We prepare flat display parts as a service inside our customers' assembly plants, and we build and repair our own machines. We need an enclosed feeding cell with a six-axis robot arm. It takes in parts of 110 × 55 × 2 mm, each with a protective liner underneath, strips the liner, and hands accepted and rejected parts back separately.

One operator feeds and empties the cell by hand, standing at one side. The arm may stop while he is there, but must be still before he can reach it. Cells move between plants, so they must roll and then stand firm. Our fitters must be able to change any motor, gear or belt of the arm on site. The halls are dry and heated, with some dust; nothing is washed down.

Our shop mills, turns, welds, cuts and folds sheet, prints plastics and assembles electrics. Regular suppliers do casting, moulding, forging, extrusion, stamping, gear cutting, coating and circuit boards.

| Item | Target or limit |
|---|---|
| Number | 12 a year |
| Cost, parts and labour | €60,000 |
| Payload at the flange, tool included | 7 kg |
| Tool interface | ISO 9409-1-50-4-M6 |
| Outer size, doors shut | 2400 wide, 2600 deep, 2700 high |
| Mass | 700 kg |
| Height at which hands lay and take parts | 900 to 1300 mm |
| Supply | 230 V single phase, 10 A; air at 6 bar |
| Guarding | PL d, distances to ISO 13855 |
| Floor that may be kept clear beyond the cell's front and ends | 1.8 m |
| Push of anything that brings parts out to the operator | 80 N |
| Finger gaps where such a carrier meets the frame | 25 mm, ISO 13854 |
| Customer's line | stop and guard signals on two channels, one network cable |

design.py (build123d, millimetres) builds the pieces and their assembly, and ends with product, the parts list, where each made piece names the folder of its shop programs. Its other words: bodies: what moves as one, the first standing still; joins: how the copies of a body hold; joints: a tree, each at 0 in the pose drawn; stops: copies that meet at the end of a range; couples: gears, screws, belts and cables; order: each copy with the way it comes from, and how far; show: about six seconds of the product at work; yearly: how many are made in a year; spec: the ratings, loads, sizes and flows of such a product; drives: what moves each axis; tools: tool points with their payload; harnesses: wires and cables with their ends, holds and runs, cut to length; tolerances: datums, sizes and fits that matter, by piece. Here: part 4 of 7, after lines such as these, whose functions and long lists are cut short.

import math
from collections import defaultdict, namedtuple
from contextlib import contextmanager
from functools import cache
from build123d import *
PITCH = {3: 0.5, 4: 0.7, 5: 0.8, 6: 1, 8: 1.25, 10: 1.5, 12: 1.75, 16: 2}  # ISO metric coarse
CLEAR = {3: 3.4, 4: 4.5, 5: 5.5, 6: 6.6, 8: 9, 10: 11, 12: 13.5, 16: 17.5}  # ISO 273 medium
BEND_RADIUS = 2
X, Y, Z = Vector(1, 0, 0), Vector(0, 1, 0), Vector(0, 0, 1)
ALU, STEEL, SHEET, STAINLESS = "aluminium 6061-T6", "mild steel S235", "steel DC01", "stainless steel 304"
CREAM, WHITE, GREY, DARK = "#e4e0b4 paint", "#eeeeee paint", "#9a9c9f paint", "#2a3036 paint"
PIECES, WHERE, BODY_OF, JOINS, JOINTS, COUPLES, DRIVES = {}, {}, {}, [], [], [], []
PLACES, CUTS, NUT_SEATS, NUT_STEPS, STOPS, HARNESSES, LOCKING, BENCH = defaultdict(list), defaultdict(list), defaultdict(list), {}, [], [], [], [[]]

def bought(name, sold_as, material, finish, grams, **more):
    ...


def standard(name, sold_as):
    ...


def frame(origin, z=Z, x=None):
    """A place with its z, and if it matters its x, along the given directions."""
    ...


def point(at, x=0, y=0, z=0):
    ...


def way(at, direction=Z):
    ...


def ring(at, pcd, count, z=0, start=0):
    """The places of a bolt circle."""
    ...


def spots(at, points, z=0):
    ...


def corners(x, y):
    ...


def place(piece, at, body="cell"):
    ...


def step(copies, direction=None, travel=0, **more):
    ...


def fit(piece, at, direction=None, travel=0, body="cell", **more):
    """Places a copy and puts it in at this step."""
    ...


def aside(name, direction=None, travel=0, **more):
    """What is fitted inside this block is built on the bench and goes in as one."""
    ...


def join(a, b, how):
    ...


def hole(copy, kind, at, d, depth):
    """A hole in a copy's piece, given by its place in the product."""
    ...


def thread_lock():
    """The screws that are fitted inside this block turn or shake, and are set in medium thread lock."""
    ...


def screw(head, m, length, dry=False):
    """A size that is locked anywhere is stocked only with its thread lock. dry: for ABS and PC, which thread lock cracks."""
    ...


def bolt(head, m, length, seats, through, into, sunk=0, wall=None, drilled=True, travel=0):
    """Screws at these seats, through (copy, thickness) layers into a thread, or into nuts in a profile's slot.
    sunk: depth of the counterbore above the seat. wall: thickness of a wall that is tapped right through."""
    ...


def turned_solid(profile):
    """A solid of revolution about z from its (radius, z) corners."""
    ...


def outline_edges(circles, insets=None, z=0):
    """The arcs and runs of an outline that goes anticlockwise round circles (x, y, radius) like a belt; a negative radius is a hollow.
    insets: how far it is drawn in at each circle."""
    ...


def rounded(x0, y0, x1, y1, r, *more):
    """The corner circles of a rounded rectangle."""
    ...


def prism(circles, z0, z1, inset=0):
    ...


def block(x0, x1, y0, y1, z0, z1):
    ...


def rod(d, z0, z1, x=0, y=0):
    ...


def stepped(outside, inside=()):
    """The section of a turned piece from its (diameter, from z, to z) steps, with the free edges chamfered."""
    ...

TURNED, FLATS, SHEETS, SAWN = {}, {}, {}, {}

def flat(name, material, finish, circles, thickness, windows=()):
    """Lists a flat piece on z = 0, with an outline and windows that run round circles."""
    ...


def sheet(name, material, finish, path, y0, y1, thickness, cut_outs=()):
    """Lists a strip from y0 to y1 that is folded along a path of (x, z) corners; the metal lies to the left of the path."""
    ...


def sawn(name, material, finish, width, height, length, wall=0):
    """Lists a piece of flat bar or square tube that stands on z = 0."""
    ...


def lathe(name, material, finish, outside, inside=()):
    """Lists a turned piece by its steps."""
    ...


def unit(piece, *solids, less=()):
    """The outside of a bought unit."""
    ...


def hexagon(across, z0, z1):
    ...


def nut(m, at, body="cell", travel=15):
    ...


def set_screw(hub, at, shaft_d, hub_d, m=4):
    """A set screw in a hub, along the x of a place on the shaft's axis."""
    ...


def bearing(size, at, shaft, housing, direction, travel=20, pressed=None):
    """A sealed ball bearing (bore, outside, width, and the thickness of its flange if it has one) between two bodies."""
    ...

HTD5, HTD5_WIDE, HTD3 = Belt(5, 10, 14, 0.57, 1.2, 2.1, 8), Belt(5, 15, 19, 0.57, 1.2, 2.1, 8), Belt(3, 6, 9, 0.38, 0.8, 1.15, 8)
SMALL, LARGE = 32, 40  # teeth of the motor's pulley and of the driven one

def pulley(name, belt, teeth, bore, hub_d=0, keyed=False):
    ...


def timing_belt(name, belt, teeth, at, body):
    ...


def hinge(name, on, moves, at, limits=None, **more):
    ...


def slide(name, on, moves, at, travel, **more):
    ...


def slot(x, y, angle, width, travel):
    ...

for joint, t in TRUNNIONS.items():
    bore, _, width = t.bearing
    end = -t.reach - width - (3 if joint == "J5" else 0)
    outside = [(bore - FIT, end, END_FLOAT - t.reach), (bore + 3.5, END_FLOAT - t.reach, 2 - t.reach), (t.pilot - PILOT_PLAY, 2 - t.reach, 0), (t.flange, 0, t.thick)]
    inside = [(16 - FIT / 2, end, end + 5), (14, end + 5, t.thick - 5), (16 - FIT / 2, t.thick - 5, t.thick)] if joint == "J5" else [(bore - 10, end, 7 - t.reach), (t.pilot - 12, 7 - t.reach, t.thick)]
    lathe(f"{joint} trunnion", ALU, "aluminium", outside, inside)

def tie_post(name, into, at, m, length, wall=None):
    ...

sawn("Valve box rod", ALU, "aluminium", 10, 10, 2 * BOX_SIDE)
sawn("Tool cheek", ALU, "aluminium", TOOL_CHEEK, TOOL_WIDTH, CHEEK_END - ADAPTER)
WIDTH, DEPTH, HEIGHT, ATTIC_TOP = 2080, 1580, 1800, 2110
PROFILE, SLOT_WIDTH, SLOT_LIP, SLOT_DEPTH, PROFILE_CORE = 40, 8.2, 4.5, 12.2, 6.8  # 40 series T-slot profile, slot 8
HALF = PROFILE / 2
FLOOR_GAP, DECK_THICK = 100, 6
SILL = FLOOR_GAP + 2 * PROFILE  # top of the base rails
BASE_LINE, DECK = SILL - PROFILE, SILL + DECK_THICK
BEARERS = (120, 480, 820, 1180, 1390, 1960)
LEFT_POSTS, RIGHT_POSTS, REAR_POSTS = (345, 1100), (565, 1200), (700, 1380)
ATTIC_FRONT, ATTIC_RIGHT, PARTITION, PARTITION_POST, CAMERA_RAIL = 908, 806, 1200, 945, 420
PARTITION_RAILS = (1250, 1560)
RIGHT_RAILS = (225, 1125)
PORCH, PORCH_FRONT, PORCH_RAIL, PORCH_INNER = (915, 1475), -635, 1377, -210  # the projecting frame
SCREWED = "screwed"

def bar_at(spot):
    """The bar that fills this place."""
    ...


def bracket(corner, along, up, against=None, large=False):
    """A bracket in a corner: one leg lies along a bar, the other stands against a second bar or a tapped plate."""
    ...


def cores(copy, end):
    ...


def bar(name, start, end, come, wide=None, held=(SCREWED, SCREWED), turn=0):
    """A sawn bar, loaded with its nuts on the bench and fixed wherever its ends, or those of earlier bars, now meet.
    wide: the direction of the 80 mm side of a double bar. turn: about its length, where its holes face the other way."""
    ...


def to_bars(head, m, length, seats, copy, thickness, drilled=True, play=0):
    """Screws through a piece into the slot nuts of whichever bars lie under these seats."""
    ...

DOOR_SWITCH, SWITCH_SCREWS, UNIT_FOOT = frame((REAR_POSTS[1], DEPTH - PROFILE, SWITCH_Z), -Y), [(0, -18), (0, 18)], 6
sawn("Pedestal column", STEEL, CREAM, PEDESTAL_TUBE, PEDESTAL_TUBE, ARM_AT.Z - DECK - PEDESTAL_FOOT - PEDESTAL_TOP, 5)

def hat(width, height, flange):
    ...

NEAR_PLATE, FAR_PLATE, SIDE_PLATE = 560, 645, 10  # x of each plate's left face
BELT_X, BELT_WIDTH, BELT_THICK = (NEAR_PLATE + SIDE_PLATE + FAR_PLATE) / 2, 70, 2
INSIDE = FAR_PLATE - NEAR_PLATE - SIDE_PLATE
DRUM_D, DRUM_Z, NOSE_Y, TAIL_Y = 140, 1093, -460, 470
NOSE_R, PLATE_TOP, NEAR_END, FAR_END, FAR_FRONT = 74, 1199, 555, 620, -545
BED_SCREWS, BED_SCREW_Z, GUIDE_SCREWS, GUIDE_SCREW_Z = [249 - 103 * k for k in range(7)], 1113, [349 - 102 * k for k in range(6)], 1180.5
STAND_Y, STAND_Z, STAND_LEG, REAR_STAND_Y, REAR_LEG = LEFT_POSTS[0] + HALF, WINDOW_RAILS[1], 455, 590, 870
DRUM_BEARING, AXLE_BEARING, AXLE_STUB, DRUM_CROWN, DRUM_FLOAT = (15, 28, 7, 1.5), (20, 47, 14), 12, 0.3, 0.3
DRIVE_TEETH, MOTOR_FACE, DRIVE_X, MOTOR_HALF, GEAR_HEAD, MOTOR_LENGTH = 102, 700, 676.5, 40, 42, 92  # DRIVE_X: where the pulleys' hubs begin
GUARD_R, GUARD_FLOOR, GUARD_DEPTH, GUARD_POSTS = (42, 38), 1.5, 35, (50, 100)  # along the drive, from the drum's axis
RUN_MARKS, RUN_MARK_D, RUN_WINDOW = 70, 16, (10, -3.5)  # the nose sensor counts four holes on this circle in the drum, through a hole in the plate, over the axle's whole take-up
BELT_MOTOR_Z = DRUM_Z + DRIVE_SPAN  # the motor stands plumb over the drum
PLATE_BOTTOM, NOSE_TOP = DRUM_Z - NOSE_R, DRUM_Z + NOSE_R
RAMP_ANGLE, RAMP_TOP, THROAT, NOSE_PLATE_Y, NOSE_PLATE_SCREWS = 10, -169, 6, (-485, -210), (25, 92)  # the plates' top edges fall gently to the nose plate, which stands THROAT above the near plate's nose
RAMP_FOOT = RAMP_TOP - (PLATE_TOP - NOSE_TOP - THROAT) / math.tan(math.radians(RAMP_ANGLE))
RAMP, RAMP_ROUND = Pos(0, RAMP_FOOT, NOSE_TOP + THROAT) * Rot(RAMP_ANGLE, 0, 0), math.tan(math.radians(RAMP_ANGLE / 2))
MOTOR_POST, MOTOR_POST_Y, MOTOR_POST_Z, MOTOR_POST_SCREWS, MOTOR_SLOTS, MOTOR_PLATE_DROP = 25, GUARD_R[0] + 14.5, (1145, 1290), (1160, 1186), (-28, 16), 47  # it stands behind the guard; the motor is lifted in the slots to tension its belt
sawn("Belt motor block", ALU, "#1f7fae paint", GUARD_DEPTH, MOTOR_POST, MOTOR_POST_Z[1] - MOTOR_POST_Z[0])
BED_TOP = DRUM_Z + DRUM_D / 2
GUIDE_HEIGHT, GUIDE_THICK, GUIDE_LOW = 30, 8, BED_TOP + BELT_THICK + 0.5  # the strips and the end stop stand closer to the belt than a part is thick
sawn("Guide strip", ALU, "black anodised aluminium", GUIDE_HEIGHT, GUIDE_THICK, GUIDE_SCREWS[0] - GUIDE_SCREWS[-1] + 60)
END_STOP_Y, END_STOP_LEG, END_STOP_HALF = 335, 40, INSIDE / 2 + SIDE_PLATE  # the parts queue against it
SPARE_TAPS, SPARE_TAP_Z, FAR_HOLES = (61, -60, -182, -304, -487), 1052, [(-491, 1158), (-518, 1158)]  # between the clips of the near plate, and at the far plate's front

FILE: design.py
def build_conveyor(beam):
    def across(x, y=0, z=0):
        return frame((x, y, z), X, Y)

    def outside(y, z):
        return frame((NEAR_PLATE, y, z), -X)

    inner, outer = NEAR_PLATE + SIDE_PLATE, FAR_PLATE + SIDE_PLATE
    near = fit("Near side plate", across(NEAR_PLATE), X, 20)
    bolt("Countersunk", 8, 30, [frame(core, X) for core in cores(beam, Vector(inner, STAND_Y, STAND_Z))], [(near, SIDE_PLATE)], beam)
    hole(near, "ream", across(inner, TAIL_Y, DRUM_Z), DRUM_BEARING[1], SIDE_PLATE)
    first = bearing(DRUM_BEARING, frame((inner + DRUM_BEARING[3], TAIL_Y, DRUM_Z), -X), "drive drum", "cell", X)  # the flanges locate the shaft; the outer rings are a sliding fit
    middle = (GUIDE_SCREWS[0] + GUIDE_SCREWS[-1]) / 2
    reach = SAWN["Guide strip"][2] / 2
    strip = fit("Guide strip", frame((inner + GUIDE_THICK / 2, middle - reach, GUIDE_LOW + GUIDE_HEIGHT / 2), Y, Z), X, 20)
    bolt("Countersunk", 5, 16, [outside(y, GUIDE_SCREW_Z) for y in GUIDE_SCREWS], [(near, SIDE_PLATE)], strip, wall=GUIDE_THICK)
    bed = fit("Slider bed", Pos(BELT_X, 0, BED_TOP), X, 20)
    spacers = step([place("Bed spacer", across(inner + 1.5, y, BED_SCREW_Z)) for y in BED_SCREWS], -Z, 40)
    for y, spacer in zip(BED_SCREWS, spacers):
        bolt("Countersunk", 6, 20, [outside(y, BED_SCREW_Z)], [(near, SIDE_PLATE), (bed, 1.5)], spacer)
    tail, nose = across(inner, TAIL_Y, DRUM_Z), across(inner, NOSE_Y, DRUM_Z)
    with aside("drive drum", X, 30):
        drum = fit("Drive drum", tail, body="drive drum")
        shaft = fit("Drive shaft", tail, X, 70, "drive drum")
    join(shaft, drum, "press")
    join(first[0], shaft, "press")
    with aside("nose drum", X, 30):
        idler = fit("Nose drum", nose, body="nose drum")
        rings = [bearing(AXLE_BEARING, nose * Pos(0, 0, z), "cell", "nose drum", side, 30, idler) for z, side in ((11, -X), (INSIDE - 25, X))]
        axle = fit("Nose axle", nose, X, INSIDE + 15)
        for z, side in ((DRUM_FLOAT, -X), (INSIDE - 11, X)):
            fit("Axle sleeve", nose * Pos(0, 0, z), side, 25)
        for seat in ring(nose * frame((0, 0, 11), -Z), RUN_MARKS, 4):
            hole(idler, "bore", seat, RUN_MARK_D, 5)
    for inner_ring, _ in rings:
        join(inner_ring, axle, "press")
    loop = fit("Conveyor belt", across(BELT_X), in_place="wound")  # it is slipped over the drums from the side
    with aside("far side plate", X, 45):
        far = fit("Far side plate", across(FAR_PLATE))
        hole(far, "ream", across(outer, TAIL_Y, DRUM_Z), DRUM_BEARING[1], SIDE_PLATE)
        second = bearing(DRUM_BEARING, across(FAR_PLATE - DRUM_BEARING[3], TAIL_Y, DRUM_Z), "drive drum", "cell", -X)
        strip = fit("Guide strip", frame((FAR_PLATE - GUIDE_THICK / 2, middle + reach, GUIDE_LOW + GUIDE_HEIGHT / 2), -Y, Z), -X, 20)
        bolt("Countersunk", 5, 16, [across(outer, y, GUIDE_SCREW_Z) for y in GUIDE_SCREWS], [(far, SIDE_PLATE)], strip, wall=GUIDE_THICK)
    join(second[0], shaft, "press")
    for y, spacer in zip(BED_SCREWS, spacers):
        bolt("Countersunk", 6, 20, [across(outer, y, BED_SCREW_Z)], [(far, SIDE_PLATE), (bed, 1.5)], spacer)
    with thread_lock():  # two screws through the plates' front edges draw the axle forward, and so tension and track the belt
        for x, side, edge, length in ((NEAR_PLATE, near, NOSE_Y - NOSE_R, 80), (FAR_PLATE, far, FAR_FRONT, 90)):
            seat, reach = frame((x + SIDE_PLATE / 2, edge, DRUM_Z), -Y), NOSE_Y - edge - AXLE_STUB / 2
            hole(side, "clear", seat, CLEAR[5], reach - 5)
            bolt("Cap", 5, length, [seat], [(side, reach)], axle, wall=AXLE_STUB, drilled=False)
    rear = bar("Rear stand beam", (outer, REAR_STAND_Y, STAND_Z), (REAR_LEG + PROFILE, REAR_STAND_Y, STAND_Z), Y, Z, (None, None))
    bolt("Cap", 8, 35, [frame(core, -X) for core in cores(rear, Vector(FAR_PLATE, REAR_STAND_Y, STAND_Z))], [(far, SIDE_PLATE)], rear)
    cover = fit("Nose plate", frame((BELT_X, RAMP_FOOT, NOSE_TOP + THROAT), Z, Y), Z, 20)
    for x, side in ((NEAR_PLATE, near), (FAR_PLATE, far)):
        bolt("Button", 4, 10, spots(RAMP, [(x + SIDE_PLATE / 2, y) for y in NOSE_PLATE_SCREWS], 2), [(cover, 2)], side)
    bolt("Button", 4, 10, [Pos(FAR_PLATE + SIDE_PLATE / 2, NOSE_Y, NOSE_TOP + THROAT + 2)], [(cover, 2)], far)
    at = frame((BELT_X, END_STOP_Y, PLATE_TOP), Z, Y)
    stop = fit("End stop", at, Z, 40)
    for s, side in ((1, near), (-1, far)):
        bolt("Button", 4, 10, [at * Pos(END_STOP_LEG - 8, s * (END_STOP_HALF - SIDE_PLATE / 2), 2)], [(stop, 2)], side)
    for y in SPARE_TAPS:
        hole(near, "tap", outside(y, SPARE_TAP_Z), 3, SIDE_PLATE)
    spare = outside(2 * BED_SCREWS[-1] - BED_SCREWS[-2], BED_SCREW_Z)  # the row of holes runs on over the nose drum
    hole(near, "sink", spare, 2.24 * 6, 1.12 * 6)
    hole(near, "clear", spare, CLEAR[6], SIDE_PLATE)
    for y, z in FAR_HOLES:
        hole(far, "tap", across(outer, y, z), 5, SIDE_PLATE)
    channel = fit("Edge channel", Pos(), -X, 20)
    bolt("Button", 4, 10, [frame((NEAR_PLATE - 1.5, y, 1027), -X) for y in (-440, -180, 90)], [(channel, 1.5)], near, wall=SIDE_PLATE)

    guard_at = frame((outer, TAIL_Y, DRUM_Z), X, Z)
    guard = fit("Drive guard", guard_at, X, 40)
    join(fit("Drive key", tail, -Y, 8, "drive drum"), shaft, "press")
    seat = frame((DRIVE_X, TAIL_Y, DRUM_Z), -X, Y)
    with aside("drum pulley", X, 45):
        large = fit(pulley("Drum pulley", HTD5_WIDE, LARGE, 15, 30, keyed=True), seat, body="drive drum")
        set_screw(large, seat * Pos(0, 0, -HTD5.hub / 2), 15, 30)
    post = fit("Belt motor block", Pos(outer + GUARD_DEPTH / 2, TAIL_Y + MOTOR_POST_Y, MOTOR_POST_Z[0]), X, 45)
    with thread_lock():
        bolt("Cap", 6, 45, [across(outer + GUARD_DEPTH, TAIL_Y + MOTOR_POST_Y, z) for z in MOTOR_POST_SCREWS], [(post, GUARD_DEPTH)], far, wall=SIDE_PLATE)
    at = frame((MOTOR_FACE, TAIL_Y, BELT_MOTOR_Z), -X, -Y)
    with aside("belt motor", X, 40):
        head, body, rotor = step([place("Gear head", at), place("Gear motor body", at), place("Gear motor shaft", at, "belt motor")])
        carrier = fit("Belt motor plate", at, -X, 40)
        hole(carrier, "clear", at * Pos(0, 0, 10), 34, 10)
        bolt("Countersunk", 6, 20, spots(at, corners(33, 33), 10), [(carrier, 10)], head)
        small_seat = at * Pos(0, 0, MOTOR_FACE - DRIVE_X)
        small = fit(pulley("Gear motor pulley", HTD5_WIDE, SMALL, 14, 30, keyed=True), small_seat, -X, 30, "belt motor")
        set_screw(small, small_seat * Pos(0, 0, -HTD5.hub / 2), 14, 30)
    with thread_lock():
        bolt("Cap", 6, 20, [across(MOTOR_FACE, TAIL_Y + MOTOR_POST_Y, BELT_MOTOR_Z + z) for z in MOTOR_SLOTS], [(carrier, 10)], post, drilled=False)
    band = timing_belt("Drum timing belt", HTD5_WIDE, DRIVE_TEETH, frame(point(seat, z=HTD5_WIDE.face / 2), X, Z), "cell")
    lid = fit("Drive guard lid", guard_at * Pos(0, 0, GUARD_DEPTH - 0.5), X, 10)
    bolt("Cap", 6, 45, spots(guard_at, [(x, 0) for x in GUARD_POSTS], GUARD_DEPTH + 1), [(lid, 1.5), (guard, GUARD_DEPTH - 0.5)], far, wall=SIDE_PLATE)
    hinge("belt", "cell", "drive drum", tail)
    hinge("nose drum", "cell", "nose drum", nose)
    hinge("belt motor", "cell", "belt motor", small_seat)
    COUPLES.append({"follows": "nose drum", "drive": "belt", "between": [idler, drum], "belt": loop})
    COUPLES.append({"follows": "belt motor", "drive": "belt", "between": [small, large], "belt": band})
    DRIVES.append({"joint": "belt", "by": [head, rotor], "rated": 14, "peak": 20, "speed": 240})
    return near, far


# ================================================================ Tray stations
TRAY_Z, TRAY_FRONT, TRAY_REAR, TRAY_X = 998, PORCH_FRONT + PROFILE, 190, (783, 1197)
TRAY_WIDTHS, TRAY_LENGTH, TRAY_THICK, TRAY_STROKE, TRAY_GUIDES = (206, 325), 345, 4, 350, (75, 120)  # the left one takes the rejects, and runs a finger's width clear of the conveyor
TRAY_SPAN, BUSH_HEIGHT, BUSH_LENGTH, TRAY_SHAFT = TRAY_REAR - TRAY_FRONT - PROFILE, 15, 70, 12
FINGER_GAP = 25  # stays open between a tray and the rail at each end of its stroke
TRAY_Y = TRAY_FRONT + HALF + FINGER_GAP + TRAY_LENGTH / 2  # its middle, at the operator's end
TRAYS = {"Left tray": [(-60, -120)], "Right tray": [(60, -145), (-70, 32)]}  # with their finger slots
LOCATORS, LOCATOR_HALF = [(5, 38), (35, -35), (-82, -107)], 13
for (name, slots), width in zip(TRAYS.items(), TRAY_WIDTHS):
    flat(name, ALU, "#4f8560 paint", rounded(-width / 2, -TRAY_LENGTH / 2, width / 2, TRAY_LENGTH / 2, 4), TRAY_THICK, [slot(x, y, 0, 20, 30) for x, y in slots])
flat("Locator", "acetal (POM)", "#e6dc5a plastic", rounded(-22, -LOCATOR_HALF, 22, LOCATOR_HALF, 5), 10)
sheet("Tray hood", SHEET, "#d4d4d0 paint", hat(200, 118, 22), -25, 25, 2)
SHAFT_PLAY, SUPPORT_FLANGE, SUPPORT_LENGTH, SUPPORT_SCREWS = 0.5, 6, 16, 36  # the supports slide in the rails' slots until the tray runs free
bought("Tray shaft", f"hardened and ground linear shaft 12 h6 x {TRAY_SPAN - 2 * SHAFT_PLAY:g}", "bearing steel", "chrome", 650)
bought("Shaft support", "flanged shaft support for 12 mm shaft, slit, with clamp screw", "aluminium", "aluminium", 24)
bought("Bush block", "linear ball bush block, long, for 12 mm shaft", "aluminium", "aluminium", 200)
bought("Stop collar", "slit clamp collar 12 x 28 x 12 with rubber buffer face", "steel", "blackened steel", 42)
RODLESS = "rodless air cylinder, magnetically coupled, bore 20, stroke 600, with two reed switches and floating bracket"
bought("Rodless cylinder", RODLESS, "stainless steel", "stainless steel", 900)
bought("Cylinder slider", RODLESS, "aluminium", "aluminium", 200)
bought("Floating bracket", RODLESS, "aluminium", "black anodised aluminium", 75)
TRAY_BAR = 2.2


def make_tray_shaft():
    return unit("Tray shaft", rod(TRAY_SHAFT, SHAFT_PLAY, TRAY_SPAN - SHAFT_PLAY))


def make_shaft_support():
    flange = prism([(SUPPORT_SCREWS / 2, 0, 6), (0, 0, 14), (-SUPPORT_SCREWS / 2, 0, 6), (0, 0, 14)], 0, SUPPORT_FLANGE)
    return unit("Shaft support", flange, rod(26, 0, SUPPORT_LENGTH), block(-9, 9, -14, 0, SUPPORT_FLANGE, SUPPORT_LENGTH),
                less=[rod(TRAY_SHAFT, 0, SUPPORT_LENGTH), block(-0.8, 0.8, -15, 0, 0, SUPPORT_LENGTH), rod(7.5, 4, 15).moved(frame((0, -10, SUPPORT_LENGTH - 5), X))])


def make_bush_block():
    return unit("Bush block", block(-21, 21, -5, BUSH_HEIGHT, -BUSH_LENGTH / 2, BUSH_LENGTH / 2), block(-14, 14, -14, -5, -BUSH_LENGTH / 2, BUSH_LENGTH / 2), less=[rod(TRAY_SHAFT + 0.03, -50, 50)])


def make_stop_collar():
    return unit("Stop collar", turned_solid(stepped([(28, -6, 6)], [(TRAY_SHAFT, -6, 6)])), less=[block(-0.8, 0.8, -15, 0, -6, 6), rod(7.5, 4, 15).moved(frame((0, -10, 0), X))])


def make_rodless_cylinder():
    return unit("Rodless cylinder", rod(22, 0, TRAY_SPAN), *(block(-14, 14, -14, 14, z, z + 40) for z in (0, TRAY_SPAN - 40)))


def make_cylinder_slider():
    return unit("Cylinder slider", block(-20, 20, -18, BUSH_HEIGHT - 1, -33, 33), less=[rod(22.1, -40, 40)])


def make_floating_bracket():
    """It takes the slider by its ends, and leaves it a millimetre and more every other way."""
    pads = [block(x, x + 9.5, 0, BUSH_HEIGHT, -30, 30) for x in (-31, 21.5)]
    return unit("Floating bracket", block(-31, 31, 0, BUSH_HEIGHT - 1, -41, 41), *pads, less=[block(-21.5, 21.5, 0, BUSH_HEIGHT, -33.05, 33.05), rod(24, -50, 50)])


def between_rails(copy, x):
    """Screws through both tray rails into the tapped ends of a cylinder."""
    for y, out in ((TRAY_FRONT + HALF, -Y), (TRAY_REAR - HALF, Y)):
        end = Vector(x, y, TRAY_Z)
        through = bar_at(end + out)
        hole(through, "clear", frame(end + out * PROFILE, out), 11, SLOT_LIP)
        bolt("Cap", 6, 45, [frame(end + out * (PROFILE - SLOT_DEPTH), out)], [(through, PROFILE - SLOT_DEPTH)], copy, travel=60)


def build_tray_frame(far):
    outer, top, ends = FAR_PLATE + SIDE_PLATE, TRAY_Z + HALF, (NEAR_PLATE - HALF, PORCH[1] + HALF)
    front = bar("Tray front rail", *((x, TRAY_FRONT, TRAY_Z) for x in ends), -Z, held=(None, None))
    bar("Tray rear rail", *((x, TRAY_REAR, TRAY_Z) for x in ends), -(3 * Z + Y).normalized(), held=(None, None))  # it comes up past the arm's shoulder
    bracket(Vector(outer, TRAY_REAR, top), X, Z, far, large=True)
    for x in PORCH:
        rail = bar("Tray side rail", (x, TRAY_FRONT + HALF, TRAY_Z), (x, TRAY_REAR - HALF, TRAY_Z), -Z, held=(None, SCREWED))
        face = frame((x, PORCH_FRONT - HALF, TRAY_Z), -Y)
        post = bar_at(point(face, z=-1))
        hole(post, "clear", face, 13.5, SLOT_LIP)
        bolt("Cap", 8, 90, [face * Pos(0, 0, -SLOT_DEPTH)], [(post, PROFILE - SLOT_DEPTH), (front, PROFILE)], rail, travel=105)
    bar("Porch long hanger", (PORCH[1], PORCH_INNER, top), (PORCH[1], PORCH_INNER, PORCH_RAIL - HALF), X)
    arm_z = STAND_Z + HALF
    bar("Conveyor arm", (outer, PORCH_INNER, arm_z), (PORCH[0] + HALF, PORCH_INNER, arm_z), Y, held=(None, None))
    bracket(Vector(outer, PORCH_INNER, arm_z - HALF), X, -Z, far, large=True)
    bar("Porch short hanger", (PORCH[0], PORCH_INNER, arm_z + HALF), (PORCH[0], PORCH_INNER, PORCH_RAIL - HALF), Y)


def build_tray(k):
    """The tray is built on the bench with its guides and cylinder, and lifted in between the rails."""
    name, x = list(TRAYS)[k], TRAY_X[k]
    body, at = name.lower(), Pos(x, TRAY_Y, TRAY_Z + BUSH_HEIGHT)

    def along(dx, y):
        return frame((x + dx, y, TRAY_Z), Y, -X)

    with aside(body, -Z, 190 if k else 60):
        tray = fit(name, at, body=body)
        tube, slider, yoke = step([place("Rodless cylinder", along(0, TRAY_FRONT + HALF)), *(place(part, along(0, TRAY_Y), body) for part in ("Cylinder slider", "Floating bracket"))], -Z, 10)
        bolt("Countersunk", 4, 14, spots(at, corners(26, 25)[::2], TRAY_THICK), [(tray, TRAY_THICK)], yoke)
        supports = []
        for dx in (-TRAY_GUIDES[k], TRAY_GUIDES[k]):
            carrier = fit("Bush block", along(dx, TRAY_Y), -Z, 10, body)
            bolt("Countersunk", 4, 14, spots(at * Pos(dx, 0, 0), corners(15, 25), TRAY_THICK), [(tray, TRAY_THICK)], carrier)
            shaft = fit("Tray shaft", along(dx, TRAY_FRONT + HALF), -Y, TRAY_SPAN)
            ends = (TRAY_Y - BUSH_LENGTH / 2 - 6, TRAY_Y + TRAY_STROKE + BUSH_LENGTH / 2 + 6)
            for y, out, stop in zip(ends, (-Y, Y), (0, TRAY_STROKE)):
                with aside(f"collar {len(PLACES['Stop collar']) + 1}", out, 200):
                    collar = fit("Stop collar", along(dx, y))
                    bolt("Cap", 4, 12, [along(dx, y) * frame((4, -10, 0), X)], [(collar, 4.8)], collar, wall=9)
                join(collar, shaft, "clamp")
                if dx > 0:
                    STOPS.append({"joint": body, "at": stop, "between": [carrier, collar]})
            for y, inward in ((TRAY_FRONT + HALF, Y), (TRAY_REAR - HALF, -Y)):
                seat = frame((x + dx, y, TRAY_Z), inward, Z.cross(inward))
                with aside(f"shaft support {len(PLACES['Shaft support']) + 1}", -inward, 25):
                    supports.append(fit("Shaft support", seat))
                    bolt("Cap", 4, 12, [seat * frame((4, -10, SUPPORT_LENGTH - 5), X)], [(supports[-1], 4.8)], supports[-1], wall=9)
                join(supports[-1], shaft, "clamp")
        if k:
            for seat in spots(at, LOCATORS, TRAY_THICK):
                bolt("Countersunk", 4, 14, spots(seat, [(-12, 0), (12, 0)], 10), [(fit("Locator", seat, Z, 10, body), 10)], tray, wall=TRAY_THICK)
            seat = at * Pos(0, 145, TRAY_THICK)
            bolt("Button", 3, 6, spots(seat, corners(112, 14), 2), [(fit("Tray hood", seat, Z, 10, body), 2)], tray, wall=TRAY_THICK)
    for support in supports:
        to_bars("Button", 5, 16, ring(WHERE[support], SUPPORT_SCREWS, 2, SUPPORT_FLANGE), support, SUPPORT_FLANGE)
    between_rails(tube, x)
    slide(body, "cell", body, along(0, TRAY_Y), TRAY_STROKE, **({"after": {"J3": 5}} if k else {}))  # the right one's hood passes under the tool once the arm has lifted
    DRIVES.append({"joint": body, "by": [tube, slider], "rated": 55, "peak": 69, "speed": 300})


# ================================================================ Liner peeler, under the partition
# Sticky tape runs from a braked reel, face up over an anvil, to a driven spool. The arm presses its parts on the tape, and lifts them off their liners.
PEELER_X, PEELER_PLATE, TABLE, TABLE_Z, TABLE_THICK, PEELER_LEG = 1800, 10, (1620, 1000, 1900, 1400), 1040, 10, 1640  # PEELER_X: the plate's left face
REEL_POST_END, PEELER_TOP, PEELER_END, PEELER_POST = 1140, 1215, 1305, (20, 25)
REEL_AT, SPOOL_AT, ANVIL_Y, ANVIL_Z = (1128, 1128), (860, 1000), (770, 990), 1120  # ANVIL_Y: the guides at its ends
TAPE_WIDTH, TAPE_THICK, TAPE_CORE, TAPE_ROLL, TAPE_SPENT, TAPE_GUIDE, ANVIL_WIDTH = 40, 0.3, 38, 88, 50, 20, 50
REEL_D, REEL_FLANGE, REEL_LENGTH, REEL_AXLE, REEL_WASHER, BRAKE_GAP = 96, 5, 46, 80, 1.6, 1
TAPE_X = PEELER_X - REEL_WASHER - (REEL_FLANGE + REEL_LENGTH) / 2
PEELER_EDGE = ANVIL_Z - 1  # the plate's edge beside the anvil stays under the tape, clear of the parts
REEL_CAP = REEL_AXLE - REEL_WASHER - REEL_LENGTH - BRAKE_GAP
TAPE_DRIVER, TAPE_DRIVER_AT = (90, 50, 108), Pos(1685, 1275, TABLE_Z)
SPOOL_SHAFT, SPOOL_FLAT, SPOOL_MOTOR_D, SPOOL_MOTOR_LENGTH = 8, 3.5, 42, 105
flat("Peeler table", ALU, "aluminium", rounded(*TABLE, 6), TABLE_THICK)
flat("Peeler plate", ALU, "aluminium", [(SPOOL_AT[0] - 25, SPOOL_AT[1] - 20, 25), (TABLE[1] - 27, SPOOL_AT[1] - 20, 25), (TABLE[1] + 1, TABLE_Z - 3, -3), (PEELER_END - 3, TABLE_Z + 3, 3), (PEELER_END - 3, PEELER_TOP - 3, 3),
                                        (TABLE[1] + 45, PEELER_TOP - 10, 10), (TABLE[1] + 15, PEELER_EDGE + 20, -20), (ANVIL_Y[0], PEELER_EDGE - 16, 16)], PEELER_PLATE)

sawn("Peeler post", ALU, "black anodised aluminium", *PEELER_POST, PEELER_TOP - TABLE_Z)
sawn("Anvil", ALU, "aluminium", TAPE_GUIDE, ANVIL_WIDTH, ANVIL_Y[1] - ANVIL_Y[0] - TAPE_GUIDE - 10)
lathe("Tape guide", STAINLESS, "stainless steel", [(TAPE_GUIDE, 0, ANVIL_WIDTH)])
lathe("Reel hub", "acetal (POM)", "black plastic", [(REEL_D, 0, REEL_FLANGE), (TAPE_CORE, REEL_FLANGE, REEL_LENGTH)], [(8.2, 0, REEL_LENGTH)])
REEL_KNURL = (15, 25)  # from, to: a straight knurl bites the core of the roll, so that the brake holds it
lathe("Reel cap", ALU, "black paint", [(34, 0, 8), (22, 8, REEL_CAP)], [(8.2, 0, REEL_CAP)])
lathe("Tape spool", ALU, "aluminium", [(REEL_D, 0, REEL_FLANGE), (TAPE_CORE, REEL_FLANGE, REEL_LENGTH)], [(SPOOL_SHAFT + 0.1, 0, REEL_LENGTH)])
standard("Wave washer M8", "DIN137 M8")
bought("Reel axle", f"shoulder screw ISO 7379 8 x {REEL_AXLE}, M6, with thread lock", "alloy steel", "blackened steel", 38, threads=[{"male": True, "d": 6, "pitch": PITCH[6], "from": [0, 0, 0], "to": [0, 0, -11]}])
bought("Peeling tape", f"roll of amber peeling tape, {TAPE_WIDTH} wide, on a {TAPE_CORE} mm core", "PET", "#c8861e plastic", 270)
SPOOL_MOTOR = "planetary gear motor 42 mm, 24 V 12 W, 50 rpm, 1.5 N m, 8 mm shaft with flat"
bought("Spool motor", SPOOL_MOTOR, "steel", "zinc steel", 560)
bought("Spool motor shaft", SPOOL_MOTOR, "steel", "bright steel", 20)
bought("Tape driver", "enclosed DC motor driver 24 V 2 A, with torque limit and run input", "steel", "#cfcaa6 paint", 420)


def make_reel_axle():
    with BuildPart() as axle:
        add(turned_solid([(0, -11), (2.6, -11), (3, -10.6), (3, 0), (3.99, 0), (3.99, REEL_AXLE), (6.5, REEL_AXLE), (6.5, REEL_AXLE + 5), (6, REEL_AXLE + 5.5), (0, REEL_AXLE + 5.5)]))
        add(hexagon(4, REEL_AXLE + 2.2, REEL_AXLE + 5.5), mode=Mode.SUBTRACT)
    return axle.part


def make_peeling_tape():
    guide = TAPE_GUIDE / 2
    way_round = [(*REEL_AT, -TAPE_ROLL / 2), *((y, ANVIL_Z - guide, guide) for y in ANVIL_Y[::-1]), (*SPOOL_AT, TAPE_SPENT / 2 - TAPE_THICK)]
    back, face = (outline_edges(way_round, [-t] * 4)[1:6] for t in (0, TAPE_THICK))
    with BuildPart() as tape:
        with BuildSketch():
            add(Face(Wire([*back, *face, Edge.make_line(back[0] @ 0, face[0] @ 0), Edge.make_line(back[-1] @ 1, face[-1] @ 1)])))
            for centre, d in ((REEL_AT, TAPE_ROLL), (SPOOL_AT, TAPE_SPENT)):
                with Locations(centre):
                    Circle(d / 2 + TAPE_THICK)
                    Circle(TAPE_CORE / 2, mode=Mode.SUBTRACT)
        extrude(amount=TAPE_WIDTH / 2, both=True)
    return tape.part


def make_spool_motor():
    return unit("Spool motor", turned_solid(stepped([(SPOOL_MOTOR_D - 4, -SPOOL_MOTOR_LENGTH, -48), (SPOOL_MOTOR_D, -48, 0), (21.95, 0, 2)])), less=[rod(SPOOL_SHAFT + 0.05, -20, 2)])


def make_spool_motor_shaft():
    return unit("Spool motor shaft", rod(SPOOL_SHAFT - 0.03, -19.9, 36), less=[block(SPOOL_FLAT, 5, -5, 5, 14, 36)])


def make_tape_driver():
    width, depth, height = TAPE_DRIVER
    shape = rounded(-width / 2, -depth / 2, width / 2, depth / 2, 4)
    return unit("Tape driver", prism(shape, 0, height - 13), prism(shape, 0, height - 1, 0.8), prism(shape, height - 12, height))


def build_peeler_leg(deck):
    leg = bar("Peeler leg", (PEELER_LEG, PARTITION, DECK), (PEELER_LEG, PARTITION, TABLE_Z - TABLE_THICK), Z, held=(None, None))
    bolt("Cap", 8, 35, [frame((PEELER_LEG, PARTITION, SILL), -Z)], [(deck, DECK_THICK)], leg)


def build_peeler():
    def left(y, z):
        return frame((PEELER_X, y, z), -X, Z)

    def right(y, z):
        return frame((PEELER_X + PEELER_PLATE, y, z), X)

    under, post_y = TABLE_Z - TABLE_THICK, PEELER_END - PEELER_POST[1] / 2
    bar("Peeler beam", (PEELER_LEG + HALF, PARTITION, under - PROFILE), (WIDTH - PROFILE, PARTITION, under - PROFILE), Y, Z)
    with aside("liner peeler", Z, 10):
        table = fit("Peeler table", Pos(0, 0, under))
        side = fit("Peeler plate", frame((PEELER_X, 0, 0), X, Y), Z, 120)
        bolt("Cap", 5, 20, [frame((PEELER_X + PEELER_PLATE / 2, y, under), -Z) for y in (1030, 1140, 1260)], [(table, TABLE_THICK)], side)
        post = fit("Peeler post", Pos(PEELER_X - PEELER_POST[0] / 2, post_y, TABLE_Z), -X, 20)
        bolt("Cap", 6, 20, [frame((PEELER_X - PEELER_POST[0] / 2, post_y, under), -Z)], [(table, TABLE_THICK)], post)
        bolt("Cap", 6, 20, [right(post_y, z) for z in (TABLE_Z + 50, PEELER_TOP - 25)], [(side, PEELER_PLATE)], post)
        driver = fit("Tape driver", TAPE_DRIVER_AT, Z, 10)
        bolt("Cap", 4, 16, [TAPE_DRIVER_AT * frame((x, 0, -TABLE_THICK), -Z) for x in (-30, 30)], [(table, TABLE_THICK)], driver)
        level = ANVIL_Z - TAPE_GUIDE / 2
        anvil = fit("Anvil", frame((PEELER_X - ANVIL_WIDTH / 2, ANVIL_Y[0] + TAPE_GUIDE / 2 + 5, level), Y, Z), -X, 20)
        bolt("Cap", 6, 20, [right(y, level) for y in (ANVIL_Y[0] + 45, ANVIL_Y[1] - 45)], [(side, PEELER_PLATE)], anvil)
        for y in ANVIL_Y:
            guide = fit("Tape guide", left(y, level), -X, 10)
            bolt("Cap", 6, 20, [right(y, level)], [(side, PEELER_PLATE)], guide)
        spool_at, reel_at = left(*SPOOL_AT), left(*REEL_AT)
        hole(side, "ream", spool_at, 22, PEELER_PLATE)
        motor, shaft = step([place(name, spool_at * Pos(0, 0, -PEELER_PLATE), body) for name, body in (("Spool motor", "cell"), ("Spool motor shaft", "tape spool"))], X, 45)
        bolt("Countersunk", 4, 20, ring(spool_at, 35, 4, start=45), [(side, PEELER_PLATE)], motor)
        spool = fit("Tape spool", spool_at * Pos(0, 0, REEL_WASHER), -X, 35, "tape spool")
        set_screw(spool, spool_at * Pos(0, 0, 17), 2 * SPOOL_FLAT, TAPE_CORE)
        hole(side, "tap", reel_at, 6, PEELER_PLATE)
        with aside("tape reel", -X, 20):
            fit("Reel axle", reel_at)
            fit("Wave washer M8", reel_at * Pos(0, 0, REEL_AXLE - BRAKE_GAP), X, REEL_AXLE + 15)  # it presses the cap on the reel, and so keeps the tape taut
            fit("Reel cap", reel_at * Pos(0, 0, REEL_WASHER + REEL_LENGTH), X, REEL_AXLE + 15)
            reel = fit("Reel hub", reel_at * Pos(0, 0, REEL_WASHER), X, REEL_LENGTH + 20, "reel")
            fit("Washer M8", reel_at, X, 20)
        tape = fit("Peeling tape", frame((TAPE_X, 0, 0), X, Y), -X, REEL_AXLE + 10)
    to_bars("Cap", 6, 20, [Pos(x, PARTITION, TABLE_Z) for x in (PEELER_LEG + 50, TABLE[2] - 30)], table, TABLE_THICK)
    bar("Reel post", (PEELER_X - HALF, PARTITION, REEL_POST_END), (PEELER_X - HALF, PARTITION, PARTITION_RAILS[0] - HALF), -X, held=(None, SCREWED))
    to_bars("Cap", 6, 20, [right(PARTITION, z) for z in (REEL_POST_END + 20, PEELER_TOP - 15)], side, PEELER_PLATE)
    hinge("tape", "cell", "tape spool", spool_at)
    hinge("reel", "cell", "reel", reel_at)
    COUPLES.append({"follows": "reel", "drive": "tape", "between": [reel, spool], "belt": tape, "crossed": True})
    DRIVES.append({"joint": "tape", "by": [motor, shaft], "rated": 1.5, "peak": 3, "speed": 300})


# ================================================================ Controls and fittings
# Control cabinet behind the pedestal
CABINET_X, CABINET_Y, CABINET_TOP, CABINET_SHEET, RAIL_Z = (1010, 1700), (640, 940), 950, 2, 720
CABINET_HOLES = (DECK + 70, CABINET_TOP - 70)  # in each side
sheet("Cabinet body", SHEET, CREAM, [(CABINET_Y[1], CABINET_TOP - 30), (CABINET_Y[1], CABINET_TOP), (CABINET_Y[0], CABINET_TOP), (CABINET_Y[0], DECK), (CABINET_Y[0] + 30, DECK)],
      -CABINET_X[1] + CABINET_SHEET, -CABINET_X[0] - CABINET_SHEET, CABINET_SHEET)
CABINET_HALF = (CABINET_TOP - DECK) / 2
sheet("Cabinet side", SHEET, CREAM, [(0, 0), (CABINET_Y[1] - CABINET_Y[0], 0), (CABINET_Y[1] - CABINET_Y[0], 28)], -CABINET_HALF, CABINET_HALF, CABINET_SHEET,
      [block(CABINET_Y[1] - CABINET_Y[0] - CABINET_SHEET - BEND_RADIUS, 400, y, y + 33, -1, 40) for y in (-CABINET_HALF - 1, CABINET_HALF - 32)])
flat("Cabinet door", SHEET, CREAM, rounded(CABINET_X[0], DECK + 2, CABINET_X[1], CABINET_TOP - 2, 3), CABINET_SHEET, [slot(x, z, 0, 6, 80) for x in (1250, 1355, 1460) for z in (270, 290, 310, 830, 850, 870)])
bought("Mounting rail", "top hat rail 35 x 7.5, 620 long", "steel", "zinc steel", 220)
bought("Snap bush", "snap bush, bore 44, for a 48 mm hole in sheet to 2 mm", "PA6", "black plastic", 4, flexible=True)
RAIL_UNITS = {  # what it is sold as, width, height, depth, grams, finish
    "Mains terminals": ("terminal block 500 V 2.5 mm2, four through ways and six earth ways", 52, 60, 60, 110, "#8a8d90 plastic"),
    "Main breaker": ("residual current breaker 230 V, two poles, C10, 30 mA", 36, 85, 70, 240, "#e8e8e4 plastic"),
    "Distribution block": ("two-pole distribution block 500 V 40 A, each pole one brass bar with four ways", 28, 80, 60, 90, "#c8c8c4 plastic"),
    "Belt inverter": ("frequency inverter 200 W for permanent magnet motors, 230 V single to three-phase, with two-channel safe torque off and its feedback", 68, 128, 100, 600, "black plastic"),
    "Power supply": ("power supply 230 V to 24 V 5 A, with overload cut-off", 40, 125, 113, 600, "aluminium"),
    "Safety controller": ("configurable safety controller 24 V, PL e, 20 inputs with test pulses, 4 safe transistor outputs, 6 safe contacts", 68, 100, 115, 420, "#e6c619 plastic"),
    "Logic controller": ("programmable controller 24 V, 16 inputs, 16 transistor outputs", 150, 90, 83, 650, "#55585c plastic"),
}
RAIL_AT, edge = {}, CABINET_X[0] + 62
for name, (sold_as, width, _, _, grams, look) in RAIL_UNITS.items():
    bought(name, sold_as + ", with rail clip", "PC", look, grams)
    RAIL_AT[name], edge = frame((edge + width / 2, CABINET_Y[0] + CABINET_SHEET, RAIL_Z), Y, -X), edge + width + 20
LOOM_POSTS = [at.position.X - RAIL_UNITS[name][1] / 2 - 10 for name, at in RAIL_AT.items()]
EARTH_STUD = frame((LOOM_POSTS[2], CABINET_Y[0] + CABINET_SHEET, RAIL_Z + 150), Y)
FRAME_EARTH, DOOR_EARTH = Pos(BEARERS[3], CABINET_Y[0] + 70, DECK), frame((CABINET_X[0] + 70, CABINET_Y[1], 450), -Y)
DOOR_SCREWS = [(x, DECK + CABINET_HALF + s * 300) for x in (CABINET_X[0] + 17, CABINET_X[1] - 17) for s in (-1, 1)]
bought("Earth lock washer M5", "serrated lock washer DIN 6798 A 5.3 for an earth stud", "spring steel", "zinc steel", 0.3)
bought("Earth tab", "weld-on earth tab for a 6.3 spade", "steel", "nickel", 3)
bought("Weld nut", "hexagon weld nut DIN 929 M5", "steel", "bright steel", 2, threads=[{"male": False, "d": 5, "pitch": PITCH[5], "from": [0, 0, 0], "to": [0, 0, 4]}])


def make_earth_tab():
    return unit("Earth tab", prism(rounded(-12, -8, 12, 8, 2), 0, 1), block(-3.15, 3.15, -0.4, 0.4, 1, 5))


def make_weld_nut():
    return unit("Weld nut", hexagon(10, 0, 4), less=[rod(5, 0, 4)])


def make_mounting_rail():
    return unit("Mounting rail", block(-310, 310, -13.5, 13.5, 0, 7.5), block(-310, 310, -17.5, 17.5, 6.5, 7.5), less=[block(-311, 311, -12.5, 12.5, 1, 8)])


def make_rail_unit(piece):
    _, width, height, depth, *_ = RAIL_UNITS[piece]
    x, y = width / 2, height / 2
    return unit(piece, block(-x, x, -y, y, 3, 0.65 * depth), block(-x, x, 16 - y, y - 16, 3, depth), less=[block(-x, x, -17.5, 17.5, 6.5, 7.5), block(-x, x, -16, 16, 0, 7.5)])


def make_snap_bush():
    return unit("Snap bush", turned_solid([(22.4, 2), (26.5, 2), (26.5, 0), (23.9, 0), (23.9, -2), (24.5, -2), (23.5, -7), (22.4, -7)]))


def snap_bush(wall, at, thickness):
    hole(wall, "clear", at, 48, thickness)
    join(fit("Snap bush", at, way(at), 12), wall, "snap")


def build_cabinet(deck):
    with aside("cabinet", Z, 20):
        body = fit("Cabinet body", Rot(0, 0, 90))
        sides = []
        for x, inward in zip(CABINET_X, (X, -X)):
            sides.append(fit("Cabinet side", frame((x, CABINET_Y[0], DECK + CABINET_HALF), inward, Y), -inward, 40))
            join(sides[-1], body, "weld")
            for z in CABINET_HOLES:
                snap_bush(sides[-1], frame((x, sum(CABINET_Y) / 2, z), -inward), CABINET_SHEET)
        for k, (x, z) in enumerate(DOOR_SCREWS):
            join(fit("Weld nut", frame((x, CABINET_Y[1] - CABINET_SHEET, z), -Y), -Y, 10), sides[k // 2], "weld")
        with aside("control gear", Y, 300):
            at = frame((sum(CABINET_X) / 2, CABINET_Y[0] + CABINET_SHEET, RAIL_Z), Y, -X)
            rail = fit("Mounting rail", at)
            for name, seat in RAIL_AT.items():
                join(fit(name, seat, X, 640), rail, "clamp")
        for seat in spots(at, [(-295, 0), (295, 0)]):
            bolt("Button", 5, 12, [seat * frame((0, 0, -CABINET_SHEET), -Z)], [(body, CABINET_SHEET), (rail, 1)], None)
            nut(5, seat * Pos(0, 0, 1))
        tie_post("earth", body, frame((CABINET_X[0] + 100, CABINET_Y[0] + CABINET_SHEET, 480), Y), 4, 65, CABINET_SHEET)
        for name, x, bundle in (("roof", CABINET_X[0] + 40, 15), ("feed", CABINET_X[1] - 40, 7.5)):
            tie_post(name, body, frame((x, sum(CABINET_Y) / 2 + bundle, CABINET_TOP - CABINET_SHEET), -Z), 4, 80, CABINET_SHEET)
        for side, posts in ((1, range(len(LOOM_POSTS))), (-1, (0, 1, 2, 4))):
            for k in posts:
                tie_post(f"loom {k} {side}", body, frame((LOOM_POSTS[k], CABINET_Y[0] + CABINET_SHEET, RAIL_Z + side * 100), Y), 4, 65, CABINET_SHEET)
        hole(body, "tap", EARTH_STUD, 5, CABINET_SHEET)
        fit(screw("Button", 5, 16), EARTH_STUD * frame((0, 0, -CABINET_SHEET), -Z), -Y, 18)
        wire_cabinet()
        fit("Earth lock washer M5", EARTH_STUD * Pos(0, 0, 1), Y, 16)
        nut(5, EARTH_STUD * Pos(0, 0, 1.6))
    bolt("Button", 6, 8, [Pos(x, CABINET_Y[0] + 18, DECK + CABINET_SHEET) for x in (1060, 1355, 1650)], [(body, CABINET_SHEET)], deck, wall=DECK_THICK)
    wire_earth(fit("Earth lock washer M5", FRAME_EARTH, Z, 10))  # it bites a land that is masked from the coat
    bolt("Button", 5, 12, [FRAME_EARTH * Pos(0, 0, 1.6)], [(None, 1.6)], deck, wall=DECK_THICK)
    return sides


def close_cabinet(sides):
    at = frame((0, CABINET_Y[1] + CABINET_SHEET, 0), -Y)
    with aside("cabinet door", Y, 20):
        door = fit("Cabinet door", at)
        join(fit("Earth tab", DOOR_EARTH, -Y, 10), door, "weld")
    for k, (x, z) in enumerate(DOOR_SCREWS):
        bolt("Button", 5, 12, [frame((x, CABINET_Y[1] + CABINET_SHEET, z), Y)], [(door, CABINET_SHEET), (sides[k // 2], CABINET_SHEET)], None)


# Main switch, outside on a plate under the right rail, where it is worked and padlocked without entering the cell
SWITCH_PLATE, SWITCH_PLATE_THICK = (195, 890, RIGHT_POSTS[0] + HALF, 1140), 3
MAIN_SWITCH, MAIN_SWITCH_BOX, GLAND = frame((WIDTH - PROFILE, 400, 1000), X, Y), (90, 120, 75), 18
SWITCH_GLANDS = {"in": frame((-MAIN_SWITCH_BOX[0] / 2, 25, 35), -X), "out": frame((20, -MAIN_SWITCH_BOX[1] / 2, 35), -Y)}
ISOLATOR = "enclosed main switch 400 V 20 A, three poles, red and yellow handle for three padlocks, two cable glands"
flat("Switch plate", STEEL, CREAM, rounded(*SWITCH_PLATE, 3), SWITCH_PLATE_THICK)
sheet("Switch cover", SHEET, CREAM, hat(160, 18, 20), -100, 100, 1.5)
bought("Main switch", ISOLATOR, "PC", "#c8c8c4 plastic", 330)
bought("Main switch handle", ISOLATOR, "PA6", "#c0281e plastic", 30)


def make_main_switch():
    width, height, depth = MAIN_SWITCH_BOX
    glands = [solid.moved(at) for at in SWITCH_GLANDS.values() for solid in (hexagon(22, 0, 5), rod(19, 5, GLAND))]
    return unit("Main switch", prism(rounded(-width / 2, -height / 2, width / 2, height / 2, 6), 0, depth), *glands)


def make_main_switch_handle():
    depth = MAIN_SWITCH_BOX[2]
    return unit("Main switch handle", rod(60, depth, depth + 12), prism([(0, -23, 6), (0, 23, 6)], depth + 12, depth + 32))


def build_main_switch():
    thick = SWITCH_PLATE_THICK
    inside = MAIN_SWITCH * Pos(0, 0, -thick) * Rot(0, 180, 0)
    with aside("main switch", -X, 140):
        carrier = fit("Switch plate", frame((WIDTH - PROFILE - thick, 0, 0), X, Y))
        box, _ = step([place("Main switch", MAIN_SWITCH), place("Main switch handle", MAIN_SWITCH)], X, 10)
        bolt("Button", 4, 10, spots(inside, corners(30, 45)[::2]), [(carrier, thick)], box)
        at = inside * Pos(10, 0, 0)
        bolt("Button", 3, 6, spots(at, corners(91, 80), 1.5), [(fit("Switch cover", at, -X, 25), 1.5)], carrier, wall=thick)
    seats = [frame((WIDTH - PROFILE - thick, y, z), -X) for y, z in ((275, RIGHT_RAILS[1]), (480, RIGHT_RAILS[1]), (RIGHT_POSTS[0], 930))]
    to_bars("Button", 5, 12, seats, carrier, thick)


# Air set, on the back of a plate beside the rear stand leg
AIR_PLATE, AIR_Y = (REAR_LEG - PROFILE, 450, 1112, 820), REAR_STAND_Y - HALF
flat("Air plate", STEEL, CREAM, rounded(*AIR_PLATE, 3), 3)
bought("Air service unit", "air service unit G1/4: lockable valve, filter, regulator 6 bar, gauge, two outlets for 6 mm hose, one of them behind a 24 V dump valve with soft start and spool switch", "aluminium", "#b8bcc0 paint", 920)
# With its coils off, a valve fills both ends of its cylinder alike: the tray stands, and always starts against air
bought("Tray manifold", f"valve manifold 24 V with locked inlet regulator {TRAY_BAR} bar, two 5/3 valves with pressure centre, inlet and exhaust throttles, push-in ports for 4 mm hose", "aluminium", "#2c2e32 paint", 440)
AIR_SET, TRAY_VALVES = Vector(990, AIR_Y, 720), Vector(1075, AIR_Y, 610)
AIR_PLATE_TIE, AIR_PLATE_HOLES = (1082, 766), [*((1082, z) for z in (741, 505, 490)), (1062, 728)]


def make_air_service_unit():
    return unit("Air service unit", block(-45, 45, 0, 48, -20, 20), rod(36, -95, -20, 20, 26), rod(30, 20, 60, 20, 26), rod(26, 20, 45, -24, 26), block(-40, -12, 10, 38, -55, -20), rod(28, 48, 60).moved(frame((20, 0, 0), Y)))


def make_tray_manifold():
    return unit("Tray manifold", block(-35, 35, 0, 24, -45, 45), *(block(-32, 32, 24, 50, z - 9, z + 9) for z in (-20, 20)), *(rod(10, 35, 48).moved(frame((0, 12, z), X)) for z in (-33, -11, 11, 33)),
                rod(20, 45, 60, -18, 12), rod(16, 60, 75, -18, 12))


def build_air_set():
    at = frame((0, AIR_Y, 0), -Y)
    with aside("air set", -Y, 80):
        carrier = fit("Air plate", at)
        for seat in spots(at, AIR_PLATE_HOLES, 3):
            hole(carrier, "clear", seat, 5, 3)
        for name, origin in (("Air service unit", AIR_SET), ("Tray manifold", TRAY_VALVES)):
            piece = fit(name, Pos(origin), Y, 10)
            bolt("Button", 4, 10, spots(at * Pos(origin.X, origin.Z, 3), [(-22, 0), (22, 0)]), [(carrier, 3)], piece)
    to_bars("Button", 6, 12, spots(at, [(REAR_LEG + HALF, z) for z in (AIR_PLATE[1] + 25, AIR_PLATE[3] - 25)], 3), carrier, 3)


# Operator's buttons
BUTTON_BOXES, BUTTON_BOX, BUTTON_Z, BUTTON_SPACING = (722, TRAY_X[1] - 20), (120, 72, 58), 973, 50
STATION = "push-button station 120 x 72 with two 22 mm buttons, 24 V"
flat("Button box plate", STEEL, "black paint", rounded(-84, -32, 84, 44, 4), 3)
bought("Button box", STATION, "ABS", "#d2cfc4 plastic", 210)
bought("Button bezel", STATION, "PA6", "black plastic", 6)
bought("Button", STATION, "PC", "#dcd62a plastic", 5)
STOP_STATION = "slim emergency stop station, 40 mm mushroom, two break contacts, 24 V"
bought("Stop box", STOP_STATION, "ABS", "#e6c619 plastic", 150)
bought("Stop button", STOP_STATION, "PC", "#c0281e plastic", 20)
STOP_AT = frame((WIDTH, RIGHT_POSTS[0], 1300), X, Z)
# The operator's own stop, and the reset, between the two stations on the inner side of the left porch post
OPERATOR_STOP, OPERATOR_BOX, OPERATOR_SPACING = frame((PORCH[0] + HALF, PORCH_FRONT + 18, 1200), X, Z), (110, 39, 36), 48
OPERATOR_STATION = "slim station with 30 mm emergency stop mushroom, two break contacts, and blue reset button, 24 V"
flat("Stop plate", ALU, "aluminium", rounded(-80, -20, 80, 28, 4), 3)
bought("Operator stop box", OPERATOR_STATION, "ABS", "#e6c619 plastic", 130)
bought("Operator stop button", OPERATOR_STATION, "PC", "#c0281e plastic", 14)
bought("Reset button", OPERATOR_STATION, "PC", "#1f5fae plastic", 6)


def make_button_box():
    width, height, depth = BUTTON_BOX
    shape = rounded(-width / 2, -height / 2, width / 2, height / 2, 5)
    screws = [rod(8, depth - 4, depth, x, y) - rod(6.5, depth - 4, depth - 1, x, y) + block(x - 4, x + 4, y - 0.5, y + 0.5, depth - 2, depth) for x, y in corners(width / 2 - 8, height / 2 - 8)]
    return unit("Button box", prism(shape, 0, depth - 19), prism(shape, 0, depth - 1, 0.8), prism(shape, depth - 18, depth), less=screws)


def make_button_bezel():
    return unit("Button bezel", turned_solid([(12, 0), (16, 0), (15, 12), (12, 12)]))


def make_button():
    return unit("Button", turned_solid([(0, 0), (12, 0), (12, 19), (9, 21), (0, 22)]))


def make_stop_box():
    return unit("Stop box", prism(rounded(-36, -19.5, 36, 19.5, 5), 0, 55), prism(rounded(-56, -15, 56, 15, 4), 0, UNIT_FOOT))


def make_stop_button():
    return unit("Stop button", turned_solid([(0, 55), (14, 55), (14, 72), (20, 74), (20, 82), (12, 87), (0, 88)]))


def make_operator_stop_box():
    length, width, depth = OPERATOR_BOX
    return unit("Operator stop box", prism(rounded(-length / 2, -width / 2, length / 2, width / 2, 5), 0, depth))


def make_operator_stop_button():
    return unit("Operator stop button", turned_solid([(0, 0), (11, 0), (11, 12), (15, 14), (15, 20), (9, 24), (0, 25)]))


def make_reset_button():
    return unit("Reset button", turned_solid([(0, 0), (14, 0), (14, 8), (11, 8), (11, 7), (0, 7)]))


def build_buttons():
    for x in BUTTON_BOXES:
        at = frame((x, TRAY_FRONT - HALF, BUTTON_Z), -Y)
        with aside(f"button box at {x}", -Y, 20):
            carrier = fit("Button box plate", at)
            fronts = spots(at, [(-BUTTON_SPACING / 2, 0), (BUTTON_SPACING / 2, 0)], 3 + BUTTON_BOX[2])
            box, *_ = step([place("Button box", at * Pos(0, 0, 3)), *(place(name, seat) for seat in fronts for name in ("Button bezel", "Button"))], -Y, 10)
            bolt("Button", 4, 10, spots(at * Rot(0, 180, 0), [(-45, -18), (45, -18)]), [(carrier, 3)], box)
            hole(carrier, "clear", at * Pos(0, -12, 3), 16, 3)
        to_bars("Button", 6, 12, spots(at, [(s * 77, TRAY_Z - BUTTON_Z) for s in (-1, 1)], 3), carrier, 3)


def build_stop_buttons():
    with aside("operator's stop", X, 20):
        carrier = fit("Stop plate", OPERATOR_STOP)
        stop, reset = spots(OPERATOR_STOP, [(OPERATOR_SPACING / 2, 0), (-OPERATOR_SPACING / 2, 0)], 3 + OPERATOR_BOX[2])
        box, *_ = step([place("Operator stop box", OPERATOR_STOP * Pos(0, 0, 3)), place("Operator stop button", stop), place("Reset button", reset)], X, 10)
        bolt("Button", 4, 10, spots(OPERATOR_STOP * Rot(0, 180, 0), [(-35, -10), (35, -10)]), [(carrier, 3)], box)
    to_bars("Button", 5, 12, spots(OPERATOR_STOP, [(-70, 18), (70, 18)], 3), carrier, 3)
    box, _ = step([place("Stop box", STOP_AT), place("Stop button", STOP_AT)], X, 20)
    to_bars("Button", 5, 16, spots(STOP_AT, [(-47, 0), (47, 0)], UNIT_FOOT), box, UNIT_FOOT)


# Guard of the trays, the belt's nose and the open bays
# The controller's safety-rated space limit keeps arm, tool and parts in this box, which ends a finger gap short of the trays where they are out
ARM_SPACE = {"x": (520, 1890), "y": (TRAY_Y + TRAY_LENGTH / 2 + FINGER_GAP, 1140), "z": (700, 1690)}
# The scanner hangs head down from a bearer and looks out under the base rails and the porch, to the front and both sides. Its field reaches FIELD_MARGIN beyond the arm's space (ISO 13855).
# It stands where the shadows of the front castors run out through the corner posts, away from the trays
SCAN_HEIGHT, FIELD_MARGIN, SCANNER_OFFSET, SCANNER_Y = 60, 1900, 80, 330
SCANNER_SIDE, SCANNER_HEAD, SCANNER_BACK, SCANNER_BRACKET, SCANNER_SCREWS = 80, 28, 67, 3, 40  # its head ends so far under the scan plane, and its back so far above
SCANNER_AT, SCANNER_SOCKET, SCANNER_SOCKET_LENGTH = Pos(BEARERS[3] - SCANNER_OFFSET, SCANNER_Y, SCAN_HEIGHT), frame((0, SCANNER_SIDE / 2, 52), Y), 12
DECK_BUSH, DECK_BUSH_HOLE = Pos(BEARERS[3] - 50, CABINET_Y[1] - 80, DECK), 16  # its lead comes up inside the cabinet
bought("Safety scanner", f"safety laser scanner 24 V 6 W, type 3, PL d, 270 degrees, 3.5 m at 50 mm resolution, 60 ms, two safety outputs, M12 socket, on its levelling bracket; field set to {FIELD_MARGIN} round the arm's space",
       "aluminium", "#e6c619 paint", 950)
bought("Deck bush", f"snap bush with six locking fingers, bore 13, for a {DECK_BUSH_HOLE} mm hole in {DECK_THICK} mm plate", "PA6", "black plastic", 1, flexible=True)


def make_safety_scanner():
    half, seat, thick = SCANNER_SIDE / 2, FLOOR_GAP - SCAN_HEIGHT, SCANNER_BRACKET
    web = SCANNER_OFFSET - HALF - 2 * thick
    head = turned_solid([(0, -SCANNER_HEAD), (half - 12, -SCANNER_HEAD), (half - 9, 3 - SCANNER_HEAD), (half - 2, SCANNER_HEAD - 10), (0, SCANNER_HEAD - 10)])
    holder = [block(-half, web + thick, -half, half, SCANNER_BACK, SCANNER_BACK + thick), block(web, web + thick, -half, half, seat, SCANNER_BACK), block(web, SCANNER_OFFSET + HALF, -half, half, seat - thick, seat)]
    return unit("Safety scanner", head, prism(rounded(-half, -half, half, half, 8), SCANNER_HEAD - 10, SCANNER_BACK), *holder, (rod(12, 0, SCANNER_SOCKET_LENGTH) - rod(9, 10, SCANNER_SOCKET_LENGTH)).moved(SCANNER_SOCKET))


def make_deck_bush():
    r, under = DECK_BUSH_HOLE / 2, -DECK_THICK - 0.2
    slits = [block(-r - 1, r + 1, -1, 1, under - 4, -0.5).moved(Rot(0, 0, angle)) for angle in (0, 60, 120)]
    return unit("Deck bush", turned_solid([(r - 1.4, 1.5), (r + 2, 1.5), (r + 2, 0), (r - 0.1, 0), (r - 0.1, under), (r + 0.4, under), (r - 0.5, under - 4), (r - 1.4, under - 4)]), less=slits)


def build_scanner(deck):
    """It goes on from below, while the base still lies on trestles."""
    scanner = fit("Safety scanner", SCANNER_AT, -Z, FLOOR_GAP)
    seats = [frame((BEARERS[3], SCANNER_Y + s * SCANNER_SCREWS / 2, FLOOR_GAP - SCANNER_BRACKET), -Z) for s in (-1, 1)]
    to_bars("Button", 6, 12, seats, scanner, SCANNER_BRACKET)
    hole(deck, "clear", DECK_BUSH, DECK_BUSH_HOLE, DECK_THICK)
    join(fit("Deck bush", DECK_BUSH, Z, 15), deck, "snap")


# Camera, nose sensor and tray sensor
HANGER_X, HANGER_END, CAMERA_Y, LENS_Z = 680, 1570, 365, 1526
CAMERA = Pos(HANGER_X - HALF - 5 - 14.5, CAMERA_Y, LENS_Z)
flat("Camera plate", ALU, "black anodised aluminium", rounded(CAMERA_Y - 18, HANGER_END - 5, CAMERA_RAIL + HALF, HANGER_END + 75, 3), 5)
bought("Camera", "machine vision camera 29 x 29, power over Ethernet, with 4 mm C-mount lens", "aluminium", "black paint", 140)
bought("Nose sensor", "photoelectric sensor 24 V, flat, 2 m cable", "PBT", "black plastic", 8)
bought("Cable clip", "screw-on cable clip for 4 mm cable", "PA6", "black plastic", 0.7)
bought("Tie mount", "self-adhesive cable tie mount 28 x 28", "PA6", "black plastic", 2)
bought("Slot tie holder", "snap-in cable tie holder for slot 8", "PA6", "black plastic", 2, flexible=True)
SENSOR_AT, SENSOR_CLIPS, SENSOR_CLIP_Z = frame((NEAR_PLATE, NOSE_Y - 22, DRUM_Z - 10), -X, -Y), (-365, -243, -120, 0), 1042
# On the conveyor's arm a sensor looks forward and down, and tells whether the left tray has been emptied; its amplifier sits beside it
TRAY_SENSOR_TILT, BRACKET_FOOT, BRACKET_LEG, TRAY_SENSOR_D, AMPLIFIER, AMPLIFIER_SCREWS = 30, 16, 30, 12, (84, 40, 14), [(-3, -8), (33, -8)]
SENSOR_BRACKET, AMPLIFIER_AT = frame((825, PORCH_INNER - HALF, STAND_Z + HALF), Z, -Y), frame((890, PORCH_INNER - HALF, STAND_Z + HALF + 8), -Y)
BRACKET_BEND = Pos(0, 0, BRACKET_FOOT) * Rot(0, TRAY_SENSOR_TILT, 0)
TRAY_SENSOR = SENSOR_BRACKET * BRACKET_BEND * frame((0, 0, BRACKET_LEG / 2 + 2), X, Y)
sheet("Sensor bracket", STAINLESS, "stainless steel", [tuple(point(BRACKET_BEND, z=BRACKET_LEG))[::2], (0, BRACKET_FOOT), (0, -BRACKET_FOOT)], -13, 13, 2)
SENSOR_HEAD, SENSOR_AMPLIFIER = "photoelectric sensor head M12 with screw-on hood, range 400", "photoelectric amplifier 24 V for a separate head, with hinged lid over its keys"
bought("Tray sensor", SENSOR_HEAD, "PBT", "white plastic", 14, threads=[{"male": True, "d": TRAY_SENSOR_D, "pitch": 1, "from": [0, 0, 0], "to": [0, 0, 10]}])
